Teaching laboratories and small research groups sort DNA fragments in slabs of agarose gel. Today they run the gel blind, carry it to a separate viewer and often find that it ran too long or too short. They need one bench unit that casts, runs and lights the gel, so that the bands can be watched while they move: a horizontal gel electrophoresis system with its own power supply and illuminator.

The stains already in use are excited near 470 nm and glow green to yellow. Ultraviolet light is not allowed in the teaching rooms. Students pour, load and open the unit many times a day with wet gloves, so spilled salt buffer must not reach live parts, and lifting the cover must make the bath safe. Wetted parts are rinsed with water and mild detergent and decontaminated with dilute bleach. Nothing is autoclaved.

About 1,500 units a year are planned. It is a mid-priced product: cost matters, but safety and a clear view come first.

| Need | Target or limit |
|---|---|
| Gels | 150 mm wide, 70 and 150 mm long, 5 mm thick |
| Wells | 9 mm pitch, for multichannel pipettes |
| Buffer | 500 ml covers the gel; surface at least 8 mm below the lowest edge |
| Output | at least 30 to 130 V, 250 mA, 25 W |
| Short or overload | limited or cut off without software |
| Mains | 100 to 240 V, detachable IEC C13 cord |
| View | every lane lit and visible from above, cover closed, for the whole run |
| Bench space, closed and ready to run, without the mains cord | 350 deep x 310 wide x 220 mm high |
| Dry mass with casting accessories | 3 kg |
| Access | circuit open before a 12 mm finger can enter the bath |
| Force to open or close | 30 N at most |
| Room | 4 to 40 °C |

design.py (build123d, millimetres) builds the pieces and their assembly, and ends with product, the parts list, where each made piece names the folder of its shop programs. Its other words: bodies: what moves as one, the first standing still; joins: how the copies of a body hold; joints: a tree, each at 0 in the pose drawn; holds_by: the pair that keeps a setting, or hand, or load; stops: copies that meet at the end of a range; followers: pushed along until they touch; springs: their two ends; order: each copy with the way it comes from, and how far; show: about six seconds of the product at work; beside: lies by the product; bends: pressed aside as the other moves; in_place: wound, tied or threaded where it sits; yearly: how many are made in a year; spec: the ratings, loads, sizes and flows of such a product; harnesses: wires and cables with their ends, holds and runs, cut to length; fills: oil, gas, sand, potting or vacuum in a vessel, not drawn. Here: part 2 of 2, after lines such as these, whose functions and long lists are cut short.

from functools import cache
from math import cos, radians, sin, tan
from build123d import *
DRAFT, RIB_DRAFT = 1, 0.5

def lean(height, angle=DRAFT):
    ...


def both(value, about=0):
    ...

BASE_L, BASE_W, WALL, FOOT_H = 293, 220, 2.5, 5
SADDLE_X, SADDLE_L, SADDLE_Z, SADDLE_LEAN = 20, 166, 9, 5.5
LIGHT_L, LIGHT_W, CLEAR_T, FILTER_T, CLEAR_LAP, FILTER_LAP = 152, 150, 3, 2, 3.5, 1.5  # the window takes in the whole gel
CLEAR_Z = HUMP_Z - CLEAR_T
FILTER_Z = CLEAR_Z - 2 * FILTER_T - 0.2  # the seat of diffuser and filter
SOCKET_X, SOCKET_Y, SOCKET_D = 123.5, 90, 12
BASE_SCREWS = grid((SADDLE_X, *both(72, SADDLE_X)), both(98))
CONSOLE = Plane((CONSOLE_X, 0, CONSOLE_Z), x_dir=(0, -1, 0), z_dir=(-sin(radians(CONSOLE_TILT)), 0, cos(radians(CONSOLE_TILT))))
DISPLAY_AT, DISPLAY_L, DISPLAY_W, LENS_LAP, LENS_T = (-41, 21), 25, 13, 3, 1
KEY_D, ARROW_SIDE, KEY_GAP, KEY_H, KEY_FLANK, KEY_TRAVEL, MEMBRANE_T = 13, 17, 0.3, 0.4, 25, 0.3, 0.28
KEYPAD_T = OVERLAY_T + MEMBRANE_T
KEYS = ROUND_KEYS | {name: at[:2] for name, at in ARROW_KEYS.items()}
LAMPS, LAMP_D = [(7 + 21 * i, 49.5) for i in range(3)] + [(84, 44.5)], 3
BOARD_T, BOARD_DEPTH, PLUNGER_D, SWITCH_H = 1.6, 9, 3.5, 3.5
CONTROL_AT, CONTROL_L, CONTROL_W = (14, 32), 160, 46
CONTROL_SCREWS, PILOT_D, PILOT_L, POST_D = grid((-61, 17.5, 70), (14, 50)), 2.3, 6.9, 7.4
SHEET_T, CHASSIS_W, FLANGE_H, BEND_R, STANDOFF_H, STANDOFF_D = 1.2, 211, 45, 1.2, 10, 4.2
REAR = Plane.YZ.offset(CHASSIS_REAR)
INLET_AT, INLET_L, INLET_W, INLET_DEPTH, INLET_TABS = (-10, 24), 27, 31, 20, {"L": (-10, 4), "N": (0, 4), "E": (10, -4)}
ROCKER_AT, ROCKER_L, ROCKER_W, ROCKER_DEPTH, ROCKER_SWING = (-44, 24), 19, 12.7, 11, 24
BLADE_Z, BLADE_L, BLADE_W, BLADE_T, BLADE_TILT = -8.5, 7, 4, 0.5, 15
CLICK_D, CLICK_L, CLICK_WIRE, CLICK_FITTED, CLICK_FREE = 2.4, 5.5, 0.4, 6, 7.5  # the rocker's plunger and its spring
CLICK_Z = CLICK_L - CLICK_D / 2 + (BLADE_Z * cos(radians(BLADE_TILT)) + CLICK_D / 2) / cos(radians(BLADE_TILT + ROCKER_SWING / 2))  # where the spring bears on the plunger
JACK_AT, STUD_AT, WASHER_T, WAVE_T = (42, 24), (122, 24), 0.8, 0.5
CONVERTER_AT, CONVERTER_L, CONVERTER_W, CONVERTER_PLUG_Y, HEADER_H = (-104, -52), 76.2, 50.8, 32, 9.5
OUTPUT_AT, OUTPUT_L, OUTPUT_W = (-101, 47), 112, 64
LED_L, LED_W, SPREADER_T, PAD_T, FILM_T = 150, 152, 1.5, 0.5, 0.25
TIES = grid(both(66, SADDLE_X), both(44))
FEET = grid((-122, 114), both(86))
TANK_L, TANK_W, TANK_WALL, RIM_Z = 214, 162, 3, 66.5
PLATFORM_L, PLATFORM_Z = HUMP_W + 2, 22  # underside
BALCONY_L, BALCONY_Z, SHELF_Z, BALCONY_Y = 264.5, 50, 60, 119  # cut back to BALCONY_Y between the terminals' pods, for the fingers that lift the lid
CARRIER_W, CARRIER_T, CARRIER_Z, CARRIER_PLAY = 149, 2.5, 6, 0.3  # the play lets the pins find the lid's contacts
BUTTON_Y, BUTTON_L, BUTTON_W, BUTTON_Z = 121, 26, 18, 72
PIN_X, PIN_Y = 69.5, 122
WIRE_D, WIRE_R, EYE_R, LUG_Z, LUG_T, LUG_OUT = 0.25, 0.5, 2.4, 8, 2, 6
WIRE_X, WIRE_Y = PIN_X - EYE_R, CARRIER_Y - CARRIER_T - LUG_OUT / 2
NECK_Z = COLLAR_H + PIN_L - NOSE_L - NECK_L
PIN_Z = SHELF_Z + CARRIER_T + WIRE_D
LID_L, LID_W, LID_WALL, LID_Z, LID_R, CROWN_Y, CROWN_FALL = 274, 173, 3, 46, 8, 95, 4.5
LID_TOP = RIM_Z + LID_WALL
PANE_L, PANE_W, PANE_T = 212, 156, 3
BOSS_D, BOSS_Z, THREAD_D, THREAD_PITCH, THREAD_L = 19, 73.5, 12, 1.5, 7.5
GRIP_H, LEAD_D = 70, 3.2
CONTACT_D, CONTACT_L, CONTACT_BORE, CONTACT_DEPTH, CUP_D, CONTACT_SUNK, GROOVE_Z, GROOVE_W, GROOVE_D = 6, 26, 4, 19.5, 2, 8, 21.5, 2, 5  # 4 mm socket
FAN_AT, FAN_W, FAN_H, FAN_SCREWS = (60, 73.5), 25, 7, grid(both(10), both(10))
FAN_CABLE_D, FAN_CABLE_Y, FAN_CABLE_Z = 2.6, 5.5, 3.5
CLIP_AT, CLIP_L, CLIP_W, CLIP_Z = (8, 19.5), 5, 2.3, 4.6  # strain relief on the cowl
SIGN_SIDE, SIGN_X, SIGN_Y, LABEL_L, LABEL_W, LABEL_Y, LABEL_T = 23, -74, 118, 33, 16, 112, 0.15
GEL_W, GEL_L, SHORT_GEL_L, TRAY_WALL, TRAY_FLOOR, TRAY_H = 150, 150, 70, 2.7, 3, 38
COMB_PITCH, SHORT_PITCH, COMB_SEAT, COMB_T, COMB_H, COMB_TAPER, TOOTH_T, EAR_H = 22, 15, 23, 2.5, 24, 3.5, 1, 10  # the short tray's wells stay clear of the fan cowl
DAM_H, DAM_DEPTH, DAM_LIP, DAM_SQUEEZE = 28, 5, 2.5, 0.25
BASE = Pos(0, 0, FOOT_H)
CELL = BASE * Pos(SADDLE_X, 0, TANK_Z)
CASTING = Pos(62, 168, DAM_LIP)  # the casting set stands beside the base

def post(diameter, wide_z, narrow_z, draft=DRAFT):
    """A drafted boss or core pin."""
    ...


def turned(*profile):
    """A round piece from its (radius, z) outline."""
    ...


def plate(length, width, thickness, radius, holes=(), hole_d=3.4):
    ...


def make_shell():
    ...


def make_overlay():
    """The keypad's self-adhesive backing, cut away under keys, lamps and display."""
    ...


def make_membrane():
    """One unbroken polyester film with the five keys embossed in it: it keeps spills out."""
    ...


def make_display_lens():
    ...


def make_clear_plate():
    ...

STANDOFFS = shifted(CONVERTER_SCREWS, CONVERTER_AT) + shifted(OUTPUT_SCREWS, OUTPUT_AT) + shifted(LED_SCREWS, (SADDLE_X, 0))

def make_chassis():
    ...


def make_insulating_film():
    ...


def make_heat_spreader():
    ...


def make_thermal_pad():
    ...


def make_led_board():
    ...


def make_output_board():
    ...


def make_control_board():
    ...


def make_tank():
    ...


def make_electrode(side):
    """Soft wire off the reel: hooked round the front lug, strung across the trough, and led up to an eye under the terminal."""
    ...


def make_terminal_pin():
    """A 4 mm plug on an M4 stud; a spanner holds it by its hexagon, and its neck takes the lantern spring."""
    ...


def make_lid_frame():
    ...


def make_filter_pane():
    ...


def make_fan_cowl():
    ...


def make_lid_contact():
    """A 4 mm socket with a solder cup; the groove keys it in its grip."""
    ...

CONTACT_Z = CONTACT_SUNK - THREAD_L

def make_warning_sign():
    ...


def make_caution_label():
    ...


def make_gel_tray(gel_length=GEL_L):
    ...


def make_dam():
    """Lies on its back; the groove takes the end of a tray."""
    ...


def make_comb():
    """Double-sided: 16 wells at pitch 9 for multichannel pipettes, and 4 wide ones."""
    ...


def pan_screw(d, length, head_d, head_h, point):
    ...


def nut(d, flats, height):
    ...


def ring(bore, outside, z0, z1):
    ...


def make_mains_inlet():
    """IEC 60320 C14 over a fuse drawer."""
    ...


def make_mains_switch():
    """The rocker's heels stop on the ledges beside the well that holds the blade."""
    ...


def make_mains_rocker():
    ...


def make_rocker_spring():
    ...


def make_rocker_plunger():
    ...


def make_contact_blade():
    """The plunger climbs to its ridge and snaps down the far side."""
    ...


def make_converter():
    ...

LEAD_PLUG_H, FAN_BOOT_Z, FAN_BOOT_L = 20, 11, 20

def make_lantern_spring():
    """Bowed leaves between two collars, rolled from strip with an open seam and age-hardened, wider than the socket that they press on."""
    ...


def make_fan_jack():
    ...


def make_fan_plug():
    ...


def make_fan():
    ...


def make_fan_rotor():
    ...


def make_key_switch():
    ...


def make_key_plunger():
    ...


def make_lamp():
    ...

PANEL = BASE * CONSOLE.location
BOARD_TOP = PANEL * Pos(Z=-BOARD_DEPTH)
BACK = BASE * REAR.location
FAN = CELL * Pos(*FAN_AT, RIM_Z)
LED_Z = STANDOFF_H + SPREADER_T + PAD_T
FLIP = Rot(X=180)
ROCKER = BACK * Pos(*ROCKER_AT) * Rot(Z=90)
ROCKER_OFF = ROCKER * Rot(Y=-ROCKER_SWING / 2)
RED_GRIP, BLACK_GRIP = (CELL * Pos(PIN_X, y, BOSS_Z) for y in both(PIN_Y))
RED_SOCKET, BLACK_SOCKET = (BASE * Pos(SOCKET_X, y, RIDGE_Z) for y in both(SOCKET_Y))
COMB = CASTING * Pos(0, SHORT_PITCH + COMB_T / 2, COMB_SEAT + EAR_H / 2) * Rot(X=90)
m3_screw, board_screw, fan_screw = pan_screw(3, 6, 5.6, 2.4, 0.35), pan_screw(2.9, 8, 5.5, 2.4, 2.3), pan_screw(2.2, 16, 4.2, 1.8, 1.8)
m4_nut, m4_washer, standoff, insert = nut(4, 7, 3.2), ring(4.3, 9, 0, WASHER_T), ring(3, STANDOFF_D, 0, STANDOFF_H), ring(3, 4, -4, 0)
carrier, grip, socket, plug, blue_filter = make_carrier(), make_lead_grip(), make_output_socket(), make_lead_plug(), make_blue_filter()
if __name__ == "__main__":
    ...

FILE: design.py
    pin, lantern, contact, dam, sign = make_terminal_pin(), make_lantern_spring(), make_lid_contact(), make_dam(), make_warning_sign()
    switch, plunger, lamp = make_key_switch(), make_key_plunger(), make_lamp()
    foot, sleeve, socket_nut = turned((0, -FOOT_H), (5, -FOOT_H), (6, 0), (0, 0)), ring(0.3, 1.6, LUG_Z + LUG_T, PIN_Z - WIRE_D - WIRE_R), ring(SOCKET_D, 15, 0, 4)
    assembly = Compound(children=[
        BASE * make_shell(),  # Shell-1
        BASE * make_chassis(),  # Chassis-1
        *[BASE * Pos(x, y) * foot for x, y in FEET],  # Foot
        *[BASE * Pos(x, y, SHEET_T) * FLIP * insert for x, y in BASE_SCREWS],  # Insert
        *[BASE * Pos(x, y) * FLIP * m3_screw for x, y in BASE_SCREWS],  # Base screw
        *[BASE * Pos(x, y) * standoff for x, y in STANDOFFS],  # Standoff
        *[BASE * Pos(x, y, STANDOFF_H + BOARD_T) * m3_screw for x, y in STANDOFFS[:8]],  # Board screw
        *[BASE * Pos(x, y, LED_Z + BOARD_T) * pan_screw(3, 8, 5.6, 2.4, 0.35) for x, y in STANDOFFS[8:]],  # LED screw
        BASE * Pos(*STUD_AT) * post(4, 0, 12, draft=0),  # Earth stud-1
        BASE * Pos(*STUD_AT, SHEET_T) * ring(4.3, 8, 0, WASHER_T),  # Earth washer-1
        BASE * Pos(*STUD_AT, SHEET_T + 2 * WASHER_T) * m4_nut,  # Earth nut-1
        BASE * Pos(*CONVERTER_AT, SHEET_T) * make_insulating_film(),  # Insulating film-1
        BASE * Pos(*CONVERTER_AT, STANDOFF_H) * make_converter(),  # Converter-1
        BASE * Pos(*OUTPUT_AT, STANDOFF_H) * make_output_board(),  # Output board-1
        BASE * Pos(SADDLE_X, 0, STANDOFF_H) * make_heat_spreader(),  # Heat spreader-1
        BASE * Pos(SADDLE_X, 0, STANDOFF_H + SPREADER_T) * make_thermal_pad(),  # Thermal pad-1
        BASE * Pos(SADDLE_X, 0, LED_Z) * make_led_board(),  # LED board-1
        BASE * Pos(SADDLE_X, 0, FILTER_Z) * blue_filter,  # Diffuser-1
        BASE * Pos(SADDLE_X, 0, FILTER_Z + FILTER_T) * blue_filter,  # Blue filter-1
        BASE * Pos(SADDLE_X, 0, CLEAR_Z) * make_clear_plate(),  # Clear plate-1
        BACK * Pos(*INLET_AT) * make_mains_inlet(),  # Mains inlet-1
        ROCKER * make_mains_switch(),  # Mains switch-1
        ROCKER_OFF * make_mains_rocker(),  # Mains rocker-1
        ROCKER_OFF * Pos(Z=CLICK_Z) * make_rocker_spring(),  # Rocker spring-1
        ROCKER_OFF * Pos(Z=CLICK_Z) * make_rocker_plunger(),  # Rocker plunger-1
        ROCKER * Pos(Z=BLADE_Z) * make_contact_blade(),  # Contact blade-1
        BACK * Pos(*JACK_AT) * make_fan_jack(),  # Fan jack-1
        BACK * Pos(*JACK_AT, -SHEET_T) * FLIP * nut(8, 13, 4),  # Jack nut-1
        BACK * Pos(*JACK_AT, 2) * make_fan_plug(),  # Fan plug-1
        RED_SOCKET * socket,  # Red socket-1
        BLACK_SOCKET * socket,  # Black socket-1
        *[at * Pos(Z=-WALL) * FLIP * socket_nut for at in (RED_SOCKET, BLACK_SOCKET)],  # Socket nut
        RED_SOCKET * Pos(Z=2) * plug,  # Red plug-1
        BLACK_SOCKET * Pos(Z=2) * plug,  # Black plug-1
        PANEL * Pos(Z=-KEYPAD_T) * make_overlay(),  # Overlay-1
        PANEL * Pos(Z=-MEMBRANE_T) * make_membrane(),  # Membrane-1
        PANEL * Pos(*DISPLAY_AT, -KEYPAD_T - LENS_T) * make_display_lens(),  # Display lens-1
        BOARD_TOP * Pos(*CONTROL_AT, -BOARD_T) * make_control_board(),  # Control board-1
        *[BOARD_TOP * Pos(x, y, -BOARD_T) * FLIP * board_screw for x, y in CONTROL_SCREWS],  # Console screw
        BOARD_TOP * Pos(*DISPLAY_AT) * plate(22.5, 14, 7.2, 0.3),  # Display-1
        *[BOARD_TOP * Pos(x, y) * lamp for x, y in LAMPS],  # Lamp
        *[BOARD_TOP * Pos(x, y) * switch for x, y in KEYS.values()],  # Key switch
        *[BOARD_TOP * Pos(x, y) * plunger for x, y in KEYS.values()],  # Key plunger
        CELL * make_tank(),  # Tank-1
        CELL * Rot(Z=180) * carrier,  # Red carrier-1
        CELL * carrier,  # Black carrier-1
        CELL * make_electrode(-1),  # Anode wire-1
        CELL * make_electrode(1),  # Cathode wire-1
        *[CELL * Pos(WIRE_X, y) * sleeve for y in both(WIRE_Y)],  # Wire sleeve
        *[CELL * Pos(PIN_X, y, SHELF_Z + CARRIER_T - WASHER_T) * m4_washer for y in both(PIN_Y)],  # Eye washer
        *[CELL * Pos(PIN_X, y, PIN_Z) * pin for y in both(PIN_Y)],  # Terminal pin
        *[CELL * Pos(PIN_X, y, PIN_Z + NECK_Z) * lantern for y in both(PIN_Y)],  # Lantern spring
        *[CELL * Pos(PIN_X, y, SHELF_Z) * FLIP * m4_washer for y in both(PIN_Y)],  # Terminal washer
        *[CELL * Pos(PIN_X, y, SHELF_Z - WASHER_T) * FLIP * ring(4.3, 9, 0, WAVE_T) for y in both(PIN_Y)],  # Wave washer
        *[CELL * Pos(PIN_X, y, SHELF_Z - WASHER_T - WAVE_T) * FLIP * m4_nut for y in both(PIN_Y)],  # Terminal nut
        CELL * Pos(Z=PLATFORM_Z + TANK_WALL) * make_gel_tray(),  # Gel tray-1
        CELL * make_lid_frame(),  # Lid frame-1
        CELL * Pos(Z=RIM_Z - PANE_T) * make_filter_pane(),  # Filter pane-1
        FAN * make_fan(),  # Fan-1
        FAN * make_fan_rotor(),  # Fan rotor-1
        FAN * make_fan_cowl(),  # Fan cowl-1
        *[FAN * Pos(x, y, -PANE_T) * FLIP * fan_screw for x, y in FAN_SCREWS],  # Fan screw
        RED_GRIP * grip,  # Red grip-1
        BLACK_GRIP * grip,  # Black grip-1
        *[at * Pos(Z=CONTACT_Z) * contact for at in (RED_GRIP, BLACK_GRIP)],  # Lid contact
        *[CELL * Pos(SIGN_X, side * SIGN_Y, LID_TOP - lean(SIGN_Y - CROWN_Y, CROWN_FALL)) * Rot(X=-side * CROWN_FALL) * sign for side in (-1, 1)],  # Warning sign
        CELL * Pos(-LID_W / 2, LABEL_Y, LID_Z) * Rot(Y=DRAFT - 90) * Rot(Z=-90) * Pos(0, LABEL_W / 2 + 0.8) * make_caution_label(),  # Caution label-1
        CASTING * make_gel_tray(SHORT_GEL_L),  # Short tray-1
        *[CASTING * Rot(Z=turn) * Pos(0, SHORT_GEL_L / 2 + 2 * DAM_DEPTH) * Rot(X=90) * dam for turn in (180, 0)],  # Dam
        COMB * make_comb(),  # Comb-1
    ])


def point(place, *local):
    return list((place * Pos(*local)).position)


def copies(name, count, first=1):
    return [f"{name}-{i}" for i in range(first, first + count)]


def put(names, way, travel):
    return {"put": [names] if isinstance(names, str) else names, "from": list(way), "travel": travel}


def made(folder, material, finish, **words):
    return {"folder": folder, "material": material, "finish": finish, **words}


def bought(name, finish, material, grams, **words):
    return {"bought": name, "finish": finish, "material": material, "grams": grams, **words}


def thread(male, d, pitch, z0, z1, x=0, y=0):
    return {"male": male, "d": d, "pitch": pitch, "from": [x, y, z0], "to": [x, y, z1]}


def slide(name, on, at, way, travel, **words):
    return {"name": name, "type": "slide", "on": on, "moves": name, "at": at, "axis": list(way), "range": [0, travel], **words}


UP, DOWN = Vector(0, 0, 1), Vector(0, 0, -1)
FACE, OUT = CONSOLE.z_dir, REAR.z_dir
BLACK, RED, GLOSS = "#25262a plastic", "#e8323c plastic", "#0c0c0e plastic"
ROCKER_SWITCH = f"rocker switch 250 V 6 A, snap-in, 4 N, plunger sprung at 3.5 N/mm, free length {CLICK_FREE}"
CLICK = ["Rocker plunger-1", "Contact blade-1"]
PLATINUM = {"bought": "platinum wire 0.25 mm, annealed, off the reel", "finish": "silver", "material": "platinum"}
COLLAR_THREADS = [thread(False, THREAD_D, THREAD_PITCH, BOSS_Z, BOSS_Z - THREAD_L, PIN_X, y) for y in both(PIN_Y)]
GRIP_THREADS = [thread(True, THREAD_D, THREAD_PITCH, -THREAD_L, 0)]
SOCKET_THREADS = [thread(True, SOCKET_D, 0.75, 0, -18)]
LID_CONTACTS = [[f"Lantern spring-{i}", f"Lid contact-{i}"] for i in (1, 2)]


def end(on, by, at, out, **words):
    return {"on": on, "by": by, "at": at, "out": list(out), **words}


def inlet_tab(name):
    return end("Mains inlet-1", "spade 4.8", point(BACK * Pos(*INLET_AT), *INLET_TABS[name], -INLET_DEPTH), -OUT)


def switch_tab(x):
    return end("Mains switch-1", "spade 4.8", point(ROCKER, x, 0, -ROCKER_DEPTH), -OUT)


def header(side, by):
    return end("Converter-1", by, point(BASE * Pos(*CONVERTER_AT), 0, side * CONVERTER_PLUG_Y, STANDOFF_H + BOARD_T + HEADER_H), UP, row=[1, 0, 0])


def output(ref, **words):
    return {"board": "Output board-1", "ref": ref, **words}


def ties(side, rise):
    return {name: {"tie": "Chassis-1", "at": point(BASE, x, y, SHEET_T + rise), "along": [1, 0, 0]} for name, (x, y) in zip(("front", "rear"), TIES[side::2])}


def lead(colour, contact, net, grip_at, socket_at, *way):
    return {"name": f"{colour} lead", "after": contact,
            "ends": {"contact": end(contact, "solder", point(grip_at, 0, 0, CONTACT_Z + CONTACT_L), UP),
                     "plug": end(f"{colour} plug-1", "mould", point(socket_at, 0, 0, 2 + LEAD_PLUG_H), UP, fitted_in_place=True)},
            "holds": {"grip": {"by": f"{colour} grip-1", "at": point(grip_at, 0, 0, GRIP_H - 5), "along": list(UP), "after": f"{colour} grip-1"}},
            "runs": [["contact", GRIP_H - 6 - CONTACT_Z - CONTACT_L, "grip", 160, *way, "plug"]],
            "cables": [{"kind": f"1x0.75 {colour.lower()} PVC flex test lead 1000 V", "d": LEAD_D, "colour": colour.lower(), "from": "contact", "to": "plug", "cores": [[net, "1", "1", colour.lower(), 0.3]]}]}


def act(name, joint, grip, at, hold, by, curve):
    return {"act": name, "joint": joint, "from": curve[0][0], "to": curve[-1][0], "grip": grip, "at": at, "hold": hold, "by": by, "curve": curve, "source": "worked"}


LINK = {"+5V": "red", "GND": "black", "RUN": "orange", "SET": "yellow", "LIGHT": "blue", "VSENSE": "green", "ISENSE": "white"}
HARNESSES = [
    {"name": "Earth", "after": "Earth washer-1",
     "ends": {"inlet": inlet_tab("E"), "stud": end("Earth stud-1", "ring M4", point(BASE, *STUD_AT, SHEET_T + WASHER_T), (-1, 0, 0), row=list(UP))},
     "runs": [["inlet", 42, [100, 10, 16], "stud"]],
     "wires": [["PE", "inlet.1", "stud.1", "0.75 mm2 green-yellow"]]},
    {"name": "Live link", "after": "Earth nut-1",
     "ends": {"inlet": inlet_tab("L"), "switch": switch_tab(3.5)},
     "runs": [["inlet", 45, [95, -33, 29], "switch"]],
     "wires": [["L", "inlet.1", "switch.1", "0.75 mm2 brown", 0.6]]},
    {"name": "Mains", "after": "Earth nut-1",
     "ends": {"inlet": inlet_tab("N"), "switch": switch_tab(-3.5), "converter": header(-1, "JST VH 3")},
     "holds": ties(0, 2.8) | {"fork": {"at": [100, -44, 9.5], "along": [1, 0, 0]}},
     "runs": [["inlet", 55, [100, -18, 24], [110, -34, 12], "fork"], ["switch", 50, [101, -46, 23], [112, -50, 13], "fork"],
              {"via": ["fork", 14, "rear", 132, "front", 105, [-62, -47, 11], [-71, -62, 28], [-84, -80, 44], "converter"], "cover": "sleeve"}],
     "wires": [["L switched", "switch.1", "converter.1", "0.75 mm2 brown", 0.6], ["N", "inlet.1", "converter.3", "0.75 mm2 blue", 0.6]]},
    {"name": "24 V", "after": "Earth nut-1",
     "ends": {"converter": header(1, "JST VH 2"), "board": output("J1")},
     "runs": [["converter", 45, [-110, -11, 46], "board"]],
     "wires": [["+24V", "converter.1", "board.1", "AWG20 red", 1.8], ["GND", "converter.2", "board.2", "AWG20 black", 1.8]]},
    {"name": "Fan feed", "after": "Earth nut-1",
     "ends": {"board": output("J5"), "jack": end("Fan jack-1", "solder", point(BACK, *JACK_AT, -13), -OUT, pitch=3, row=[0, 1, 0])},
     "holds": ties(1, 1.4),
     "runs": [["board", 62, [-71, 38, 34], [-63, 44, 16], "front", 132, "rear", 50, [102, 44, 11], "jack"]],
     "wires": [["FAN_12V", "board.1", "jack.1", "AWG22 red 600 V", 0.05], ["FAN_0V", "board.2", "jack.2", "AWG22 black 600 V", 0.05]]},
    {"name": "Light", "after": "LED screw-4",
     "ends": {"board": output("J4"), "leds": {"board": "LED board-1", "ref": "J1"}},
     "runs": [["board", 35, [-66, 11, 33], "leds"]],
     "wires": [["+24V", "board.1", "leds.1", "AWG26 red", 0.2], ["LEDK", "board.2", "leds.2", "AWG26 blue", 0.2]]},
    {"name": "Control", "after": "Console screw-6",
     "ends": {"board": output("J3"), "console": {"board": "Control board-1", "ref": "J1"}},
     "runs": [["board", 150, [-92, 20, 38], [-104, 45, 40], [-122, 40, 42], [-112, 20, 46], "console"]],
     "wires": [[net, f"board.{pin}", f"console.{pin}", f"AWG26 {colour}", 0.05] for pin, (net, colour) in enumerate(LINK.items(), 1)]},
    {"name": "Output", "after": "Socket nut-2",
     "ends": {"board": output("J2"),
              "red": end("Red socket-1", "flag", point(RED_SOCKET, 0, 0, -28), (0, 1, 0)), "black": end("Black socket-1", "flag", point(BLACK_SOCKET, 0, 0, -28), (0, -1, 0))},
     "holds": {name: {"by": "glue", "on": "Shell-1", "at": [x, 76, 29], "along": [1, 0, 0]} for name, x in (("front", -30), ("rear", 80))} | {"fork": {"at": [108, 68, 32], "along": [1, -0.4, 0.4]}},
     "runs": [["board", 150, [-90, 86, 48], [-108, 76, 48], [-102, 62, 44], [-80, 66, 34], [-60, 73, 30], "front", 111, "rear", 30, "fork"],
              ["fork", 50, [122, 62, 45], "black"], ["fork", 165, [120, 40, 48], [123, -10, 54], "red"]],
     "wires": [["HV", "board.1", "red.1", "AWG22 red 600 V", 0.3], ["RETURN", "board.3", "black.1", "AWG22 black 600 V", 0.3]]},
    lead("Red", "Lid contact-1", "HV", RED_GRIP, RED_SOCKET, [92, -117, 183], [97, -95, 189], [102, -67, 184], [108, -51, 168], [114, -60, 143], [121, -83, 118]),
    lead("Black", "Lid contact-2", "RETURN", BLACK_GRIP, BLACK_SOCKET, [97, 124, 187], [120, 131, 191], [140, 140, 165], [135, 120, 137], [126, 96, 120]),
    {"name": "Fan cable", "after": "Fan-1",
     "ends": {"fan": end("Fan-1", "lead", point(FAN, -FAN_W / 2, FAN_CABLE_Y, FAN_CABLE_Z), (-1, 0, 0)),
              "plug": end("Fan jack-1", "barrel", point(BACK * Pos(*JACK_AT), FAN_BOOT_L, 0, 2 + FAN_BOOT_Z), OUT, exit=[0, 1, 0], drawn="Fan plug-1", after="Fan plug-1")},
     "holds": {"clip": {"by": "Fan cowl-1", "at": point(FAN, *CLIP_AT, CLIP_Z), "along": [1, 0, 0], "after": "Fan cowl-1"}},
     "runs": [["fan", 58, [58, 77, 94], [51, 86, 95], [60, 95, 95], "clip", 165, [112, 101, 95], [138, 115, 80], [152, 118, 50], [151, 95, 31], "plug"]],
     "cables": [{"kind": "2x0.14 black flex cable", "d": FAN_CABLE_D, "from": "fan", "to": "plug", "cores": [["FAN_12V", "1", "1", "red", 0.05], ["FAN_0V", "2", "2", "black", 0.05]]}]},
]

product = {
    "name": "Real-time horizontal gel electrophoresis system",
    "yearly": 1500,
    "pieces": {
        "Shell": made("shell", "ABS V0", BLACK),
        "Chassis": made("chassis", "galvanised steel DX51D", "zinc steel"),
        "Overlay": made("overlay", "PET", "#d9c8ee plastic"),
        "Membrane": made("membrane", "PET", "clear", flexible=True),
        "Display lens": made("display_lens", "acrylic", "#b01c3c clear"),
        "Control board": made("control_board", "FR4", "green plastic"),
        "Output board": made("output_board", "FR4", "green plastic"),
        "LED board": made("led_board", "FR4", "white plastic"),
        "Heat spreader": made("heat_spreader", "aluminium 5052-H32", "aluminium"),
        "Thermal pad": made("thermal_pad", "silicone", "grey rubber"),
        "Insulating film": made("insulating_film", "PC V0", "black plastic"),
        "Clear plate": made("clear_plate", "acrylic", "clear"),
        "Blue filter": made("blue_filter", "acrylic", "#1838d0 clear"),
        "Diffuser": made("blue_filter", "acrylic", "white plastic"),
        "Tank": made("tank", "acrylic", "clear"),
        "Red carrier": made("carrier", "PC", "#f0485a plastic"),
        "Black carrier": made("carrier", "PC", GLOSS),
        "Terminal pin": made("terminal_pin", "brass C360", "gold"),
        "Gel tray": made("gel_tray", "acrylic", "clear"),
        "Short tray": made("short_tray", "acrylic", "clear"),
        "Dam": made("dam", "rubber EPDM", "black rubber"),
        "Comb": made("comb", "PC", "white plastic"),
        "Lid frame": made("lid_frame", "ABS", GLOSS, threads=COLLAR_THREADS),
        "Filter pane": made("filter_pane", "acrylic", "#ff5032 clear"),
        "Fan cowl": made("fan_cowl", "ABS", GLOSS),
        "Red grip": made("lead_grip", "PVC", RED, threads=GRIP_THREADS),
        "Black grip": made("lead_grip", "PVC", BLACK, threads=GRIP_THREADS),
        "Lid contact": made("lid_contact", "brass C360", "gold"),
        "Warning sign": made("warning_sign", "PVC", "#f5dc3c plastic"),
        "Caution label": made("caution_label", "PVC", "#e8b830 plastic"),
        "Foot": {"bought": "FOOT 12x5"},
        "Insert": {"bought": "INSERT M3x4"},
        "Standoff": {"bought": "STANDOFF M3x10"},
        "Base screw": {"bought": "ISO7045 M3x6"},
        "Board screw": {"bought": "ISO7045 M3x6"},
        "LED screw": {"bought": "ISO7045 M3x8"},
        "Console screw": {"bought": "TAPPING 2.9x8"},
        "Fan screw": {"bought": "TAPPING 2.2x16", "material": "stainless steel 316"},
        "Earth stud": {"bought": "STUD M4x12"},
        "Earth washer": bought("toothed lock washer DIN 6798 A, M4", "zinc steel", "spring steel", 0.3),
        "Earth nut": {"bought": "ISO4032 M4"},
        "Eye washer": {"bought": "ISO7089 M4", "material": "stainless steel 316"},
        "Terminal washer": {"bought": "ISO7089 M4", "material": "stainless steel 316"},
        "Wave washer": {"bought": "DIN137 M4", "material": "stainless steel 304"},
        "Terminal nut": {"bought": "ISO4032 M4", "material": "stainless steel 316"},
        "Fan jack": {"bought": "JACK 5.5x2.1"},
        "Jack nut": {"bought": "ISO4035 M8x1"},
        "Anode wire": PLATINUM,
        "Cathode wire": PLATINUM,
        "Wire sleeve": bought("PTFE tubing 0.3 x 1.6", "white plastic", "PTFE", 0.2),
        "Lantern spring": bought("lantern contact spring for 4 mm plugs, leaves 0.25 mm thick", "gold", "beryllium copper", 0.2, flexible=True),
        "Converter": bought("AC-DC converter, open frame, 100-240 V to 24 V 65 W, class II, its output isolated from mains and earth", "green plastic", "FR4", 110),
        "Mains inlet": bought("IEC 60320 C14 inlet 250 V 10 A, snap-in, with fuse 5 x 20 T1.6A", "black plastic", "PA6", 16),
        "Mains switch": bought(ROCKER_SWITCH, "black plastic", "PA6", 4),
        "Mains rocker": bought(ROCKER_SWITCH, "black plastic", "PA6", 1),
        "Rocker spring": bought(ROCKER_SWITCH, "steel", "spring steel", 0.07),
        "Rocker plunger": bought(ROCKER_SWITCH, "brass", "brass", 0.2),
        "Contact blade": bought(ROCKER_SWITCH, "silver", "brass", 0.1),
        # Sockets and plugs are brass in insulating bodies
        "Red socket": bought("4 mm safety socket 1000 V, red", RED, "brass", 6, threads=SOCKET_THREADS),
        "Black socket": bought("4 mm safety socket 1000 V, black", BLACK, "brass", 6, threads=SOCKET_THREADS),
        "Socket nut": bought("ring nut M12 x 0.75", "nickel", "brass", 2, threads=[thread(False, SOCKET_D, 0.75, 0, 4)]),
        "Red plug": bought("4 mm shrouded plug 1000 V, red", RED, "brass", 6),
        "Black plug": bought("4 mm shrouded plug 1000 V, black", BLACK, "brass", 6),
        "Fan plug": bought("DC barrel plug 5.5 x 2.1, right-angle", BLACK, "brass", 4),
        "Fan": bought("fan 25 x 25 x 7, brushless, 12 V 0.6 W", "black plastic", "PBT-GF30", 4),
        "Fan rotor": bought("fan 25 x 25 x 7, brushless, 12 V 0.6 W", "black plastic", "PBT-GF30", 2),
        "Display": bought("LED display, three digits 0.36 inch, red", "#50101c plastic", "PC", 3),
        "Lamp": bought("LED 3 mm red on a spacer", "#c8284c plastic", "PC", 0.2),
        "Key switch": bought("tactile dome switch 6 x 6 x 9, 1.6 N, 0.3 mm travel", "black plastic", "PA6", 0.2),
        "Key plunger": bought("tactile dome switch 6 x 6 x 9, 1.6 N, 0.3 mm travel", "black plastic", "PA6", 0.1),
    },
    "bodies": {
        "base": ["Shell-1"],
        "tank": ["Tank-1", "Red carrier-1", "Black carrier-1", "Anode wire-1", "Cathode wire-1", *[c for name in ("Wire sleeve", "Eye washer", "Terminal pin", "Lantern spring", "Terminal washer", "Wave washer", "Terminal nut") for c in copies(name, 2)]],
        "tray": ["Gel tray-1"],
        "lid": ["Lid frame-1", "Filter pane-1", "Fan-1", "Fan cowl-1", *copies("Fan screw", 4), "Red grip-1", "Black grip-1", *copies("Lid contact", 2), *copies("Warning sign", 2), "Caution label-1"],
        "fan": ["Fan rotor-1"],
        "rocker": ["Mains rocker-1", "Rocker spring-1"],
        "rocker plunger": ["Rocker plunger-1"],
        "red plug": ["Red plug-1"],
        "black plug": ["Black plug-1"],
        "fan plug": ["Fan plug-1"],
        "casting set": ["Short tray-1"],
        "near dam": ["Dam-1"],
        "dam": ["Dam-2"],
        "comb": ["Comb-1"],
        **{f"{name} key": [plunger] for name, plunger in zip(KEYS, copies("Key plunger", 5))},
    },
    "joins": [
        *[[c, "Chassis-1", "glue"] for c in (*copies("Foot", 4), "Insulating film-1")],
        *[[c, "Chassis-1", "press"] for c in (*copies("Standoff", 12), "Earth stud-1")],  # self-clinching
        *[[c, "Chassis-1", "snap"] for c in ("Mains inlet-1", "Mains switch-1")],
        *[[c, "Shell-1", "press"] for c in copies("Insert", 6)],  # knurled, and sunk in with heat
        *[[c, "Shell-1", "glue"] for c in ("Clear plate-1", "Display lens-1", "Overlay-1")],  # the clear plate is sealed all round, and shuts filter and diffuser in
        ["Membrane-1", "Overlay-1", "glue"],
        *[[c, "Control board-1", "solder"] for c in ("Display-1", *copies("Lamp", 4), *copies("Key switch", 5))],
        *[[c, "Tank-1", "snap"] for c in ("Red carrier-1", "Black carrier-1")],
        *[[c, "Lid frame-1", "glue"] for c in ("Filter pane-1", *copies("Warning sign", 2), "Caution label-1")],
        *[[f"Lantern spring-{i}", f"Terminal pin-{i}", "snap"] for i in (1, 2)],
        ["Red grip-1", "Lid contact-1", "overmould"],
        ["Black grip-1", "Lid contact-2", "overmould"],
    ],
    "beside": ["Short tray-1", "Dam-1", "Dam-2", "Comb-1"],
    "joints": [
        slide("tank", "base", point(CELL), UP, 40, loose=True),
        slide("lid", "tank", point(CELL, 0, 0, RIM_Z), UP, 50, loose=True, holds_by=["Lantern spring-1", "Lid contact-1"]),  # both contacts hold it; it goes further once its three plugs are pulled
        slide("tray", "tank", point(CELL, 0, 0, PLATFORM_Z), UP, 45, loose=True, after={"lid": 50}),
        slide("red plug", "base", point(RED_SOCKET), UP, 20, loose=True),
        slide("black plug", "base", point(BLACK_SOCKET), UP, 20, loose=True),
        slide("fan plug", "base", point(BACK, *JACK_AT), OUT, 10, loose=True),
        slide("casting set", "base", point(CASTING), (0, 1, 0), 40, loose=True),  # it only stands on the bench
        slide("near dam", "casting set", point(CASTING, 0, -SHORT_GEL_L / 2), (0, -1, 0), 10, loose=True, holds_by=["Dam-1", "Short tray-1"]),
        slide("dam", "casting set", point(CASTING, 0, SHORT_GEL_L / 2), (0, 1, 0), 10, loose=True, holds_by=["Dam-2", "Short tray-1"]),
        slide("comb", "casting set", point(COMB), UP, 36, loose=True),
        {"name": "fan", "type": "hinge", "on": "lid", "moves": "fan", "at": point(FAN), "axis": list(UP)},
        {"name": "rocker", "type": "hinge", "on": "base", "moves": "rocker", "at": point(ROCKER), "axis": [0, -1, 0], "range": [0, ROCKER_SWING], "holds_by": CLICK},
        slide("rocker plunger", "rocker", point(ROCKER_OFF, 0, 0, CLICK_Z), Plane(ROCKER_OFF).z_dir, BLADE_Z + CLICK_L - CLICK_Z),
        *[slide(f"{name} key", "base", point(PANEL, *at), -FACE, KEY_TRAVEL, holds_by=[f"Key plunger-{i}", f"Key switch-{i}"]) for i, (name, at) in enumerate(KEYS.items(), 1)],
    ],
    "stops": [
        *[{"joint": "rocker", "at": at, "between": ["Mains rocker-1", "Mains switch-1"]} for at in (0, ROCKER_SWING)],
        *[{"joint": f"{name} key", "at": KEY_TRAVEL, "between": [f"Key plunger-{i}", f"Key switch-{i}"]} for i, name in enumerate(KEYS, 1)],
    ],
    "followers": [{"joint": "rocker plunger", "between": CLICK, "toward": -1}],
    "springs": [{"copy": "Rocker spring-1", "from": ["rocker plunger", point(ROCKER_OFF, 0, 0, CLICK_Z)], "to": ["rocker", point(ROCKER_OFF, 0, 0, CLICK_Z + CLICK_FITTED)]}],
    "bends": LID_CONTACTS,
    "order": [
        {"group": "control", "steps": [
            {"put": ["Control board-1"]},
            put(["Display-1", *copies("Lamp", 4), *copies("Key switch", 5), *copies("Key plunger", 5)], FACE, 15)]},
        {"put": ["Shell-1"]},
        put(copies("Insert", 6), DOWN, 10),
        put("Diffuser-1", UP, 45),
        put("Blue filter-1", UP, 45),
        put(["Clear plate-1", "Red socket-1", "Black socket-1"], UP, 40),
        put(copies("Socket nut", 2), DOWN, 75),
        {"put": ["@control"], "path": [list(-FACE * 15), list(DOWN * 65)]},
        put(copies("Console screw", 6), -FACE, 15),
        put("Display lens-1", FACE, 10),
        put("Overlay-1", FACE, 10),
        put("Membrane-1", FACE, 10),
        {"group": "chassis", "steps": [
            {"put": ["Chassis-1"]},
            put([*copies("Standoff", 12), "Earth stud-1"], DOWN, 15),
            put("Insulating film-1", UP, 15),
            put(["Converter-1", "Output board-1"], UP, 30),
            put(copies("Board screw", 8), UP, 30),
            put(["Mains inlet-1", "Mains switch-1", "Mains rocker-1", "Rocker spring-1", *CLICK, "Fan jack-1"], OUT, 35),
            put("Jack nut-1", -OUT, 15),
            put("Earth washer-1", UP, 15),
            put("Earth nut-1", UP, 15),
            put("Heat spreader-1", UP, 40),
            put("Thermal pad-1", UP, 40),
            put("LED board-1", UP, 40),
            put(copies("LED screw", 4), UP, 20)]},
        put("@chassis", DOWN, 60),
        put(copies("Base screw", 6), DOWN, 10),
        put(copies("Foot", 4), DOWN, 10),
        *[{"group": f"{colour} electrode", "steps": [
            {"put": [f"{colour} carrier-1"]},
            put(f"Wire sleeve-{i}", (0, 3 - 2 * i, 0), 10),
            put(f"Eye washer-{i}", UP, 10),
            {"put": [wire], "in_place": "threaded"},
            put(f"Terminal pin-{i}", UP, 15),
            put(f"Terminal washer-{i}", DOWN, 10),
            put(f"Wave washer-{i}", DOWN, 10),
            put(f"Terminal nut-{i}", DOWN, 10),
            put(f"Lantern spring-{i}", UP, 15)]} for i, colour, wire in ((1, "Red", "Anode wire-1"), (2, "Black", "Cathode wire-1"))],
        {"group": "tank", "steps": [{"put": ["Tank-1"]}, put("@Red electrode", UP, 65), put("@Black electrode", UP, 65)]},
        put("@tank", UP, 65),
        put("Gel tray-1", UP, 45),
        *[{"group": f"{colour} lead", "steps": [{"put": [f"Lid contact-{i}"]}, put(f"{colour} grip-1", UP, 40)]} for i, colour in ((1, "Red"), (2, "Black"))],

        {"group": "lid", "steps": [
            {"put": ["Lid frame-1"]},
            put("Filter pane-1", DOWN, 25),
            put(["Fan-1", "Fan rotor-1"], UP, 15),
            put("Fan cowl-1", UP, 15),
            put(copies("Fan screw", 4), DOWN, 25),
            put("@Red lead", UP, 15),
            put("@Black lead", UP, 15),
            put(copies("Warning sign", 2), UP, 5),
            put("Caution label-1", (-1, 0, 0), 5)]},
        put("@lid", UP, 45),
        put(["Red plug-1", "Black plug-1"], UP, 25),
        put("Fan plug-1", OUT, 15),
        put("Short tray-1", (0, 1, 0), 40),
        put("Dam-1", (0, -1, 0), 5),
        put("Dam-2", (0, 1, 0), 10),
        put("Comb-1", UP, 40),
    ],
    "harnesses": HARNESSES,
    "show": [
        {"move": {"lid": 50}, "seconds": 1},
        {"move": {"lid": 0}, "seconds": 1},
        {"move": {"rocker": ROCKER_SWING}, "seconds": 0.3},
        {"move": {"start key": KEY_TRAVEL, "light key": KEY_TRAVEL}, "seconds": 0.4},
        {"move": {"start key": 0, "light key": 0}, "light": True, "seconds": 0.6},
        {"move": {"fan": 2160}, "seconds": 3, "steady": True},
    ],
    "fills": [{"in": "Tank-1", "of": "water", "litres": 0.5}],  # running buffer
    "spec": {
        "volts": 230, "watts": 45, "range_c": [4, 40],
        "mates": [["Terminal pin-1", "4 mm plug"], ["Lid contact-1", "4 mm socket"], ["Red plug-1", "4 mm plug"]],
        "wetted": ["Tank-1", "Gel tray-1", "Short tray-1", "Red carrier-1", "Black carrier-1", "Anode wire-1", "Cathode wire-1", "Wire sleeve-1", "Dam-1", "Comb-1"],
        "meets": ["water", "bleach"],
        "loads": [{"on": "Red carrier-1", "newtons": 15, "way": list(DOWN), "at": point(CELL, 0, -BUTTON_Y, BUTTON_Z)}, {"on": "Lid frame-1", "newtons": 30, "way": list(DOWN), "at": point(CELL, 40, -BUTTON_Y, LID_TOP - 2)}],
        "acts": [
            act("press the dam on", "dam", "Dam-2", point(CASTING, 0, SHORT_GEL_L / 2 + 2 * DAM_DEPTH, DAM_H - 2), "Short tray-1", [["Dam-2", "Short tray-1"]], [[10, 0], [4.5, 0.5], [3.9, 25], [0.3, 20], [0, 30]]),
            act("pull the comb", "comb", "Comb-1", point(COMB, 18, 19, TOOTH_T / 2), "Short tray-1", ["suction"], [[0, 1.5], [4, 0.6], [5, 0.1], [36, 0.1]]),
            act("seat the tank", "tank", "Tank-1", point(CELL, 0, 3 - BALCONY_Y, BALCONY_Z), "Shell-1", [], [[40, -12], [0, -12]]),
            act("lower the tray", "tray", "Gel tray-1", point(CELL, GEL_W / 2 + 1.3, 0, PLATFORM_Z + TANK_WALL + TRAY_H - 3), "Tank-1", [], [[45, -1.2], [0, -1.2]]),
            act("close the lid", "lid", "Lid frame-1", point(CELL, 40, -BUTTON_Y, LID_TOP - 2), "Tank-1", LID_CONTACTS, [[50, -2.6], [7.2, -2.6], [4.7, 11], [3.7, 8], [0.3, 8], [0, 13]]),
            act("plug in a lead", "red plug", "Red plug-1", point(RED_SOCKET, 0, 0, 9), "Shell-1", ["contact spring of the bought plug"], [[20, 0], [18, 0.5], [15, 9], [13, 6], [0.3, 6], [0, 12]]),
            act("plug in the fan", "fan plug", "Fan plug-1", point(BACK, *JACK_AT, 10), "Shell-1", ["contact spring of the bought jack"], [[10, 0], [7, 0.5], [5, 6], [0.3, 4], [0, 10]]),
            act("switch on", "rocker", "Mains rocker-1", point(ROCKER_OFF, 6, 0, 4), "Shell-1", ["Rocker spring-1", CLICK], [[0, 4], [9.5, 3.4], [13, 0], [15, -1.2], [23.5, -2], [ROCKER_SWING, 4]]),
            act("key press", "start key", "Key plunger-2", point(PANEL, *KEYS["start"]), "Shell-1", ["snap dome of the bought switch", "bending of the embossed membrane"], [[0, 0.8], [0.15, 2.7], [0.25, 2], [KEY_TRAVEL, 4]]),  # the finger presses through the membrane
            act("open the lid", "lid", "Lid frame-1", point(CELL, 48, 1.5 - LID_L / 2, LID_Z), "Red carrier-1", LID_CONTACTS, [[0, 13], [3.7, 13], [4.7, 10], [7.2, 2.6], [50, 2.6]]),
        ],
    },
}
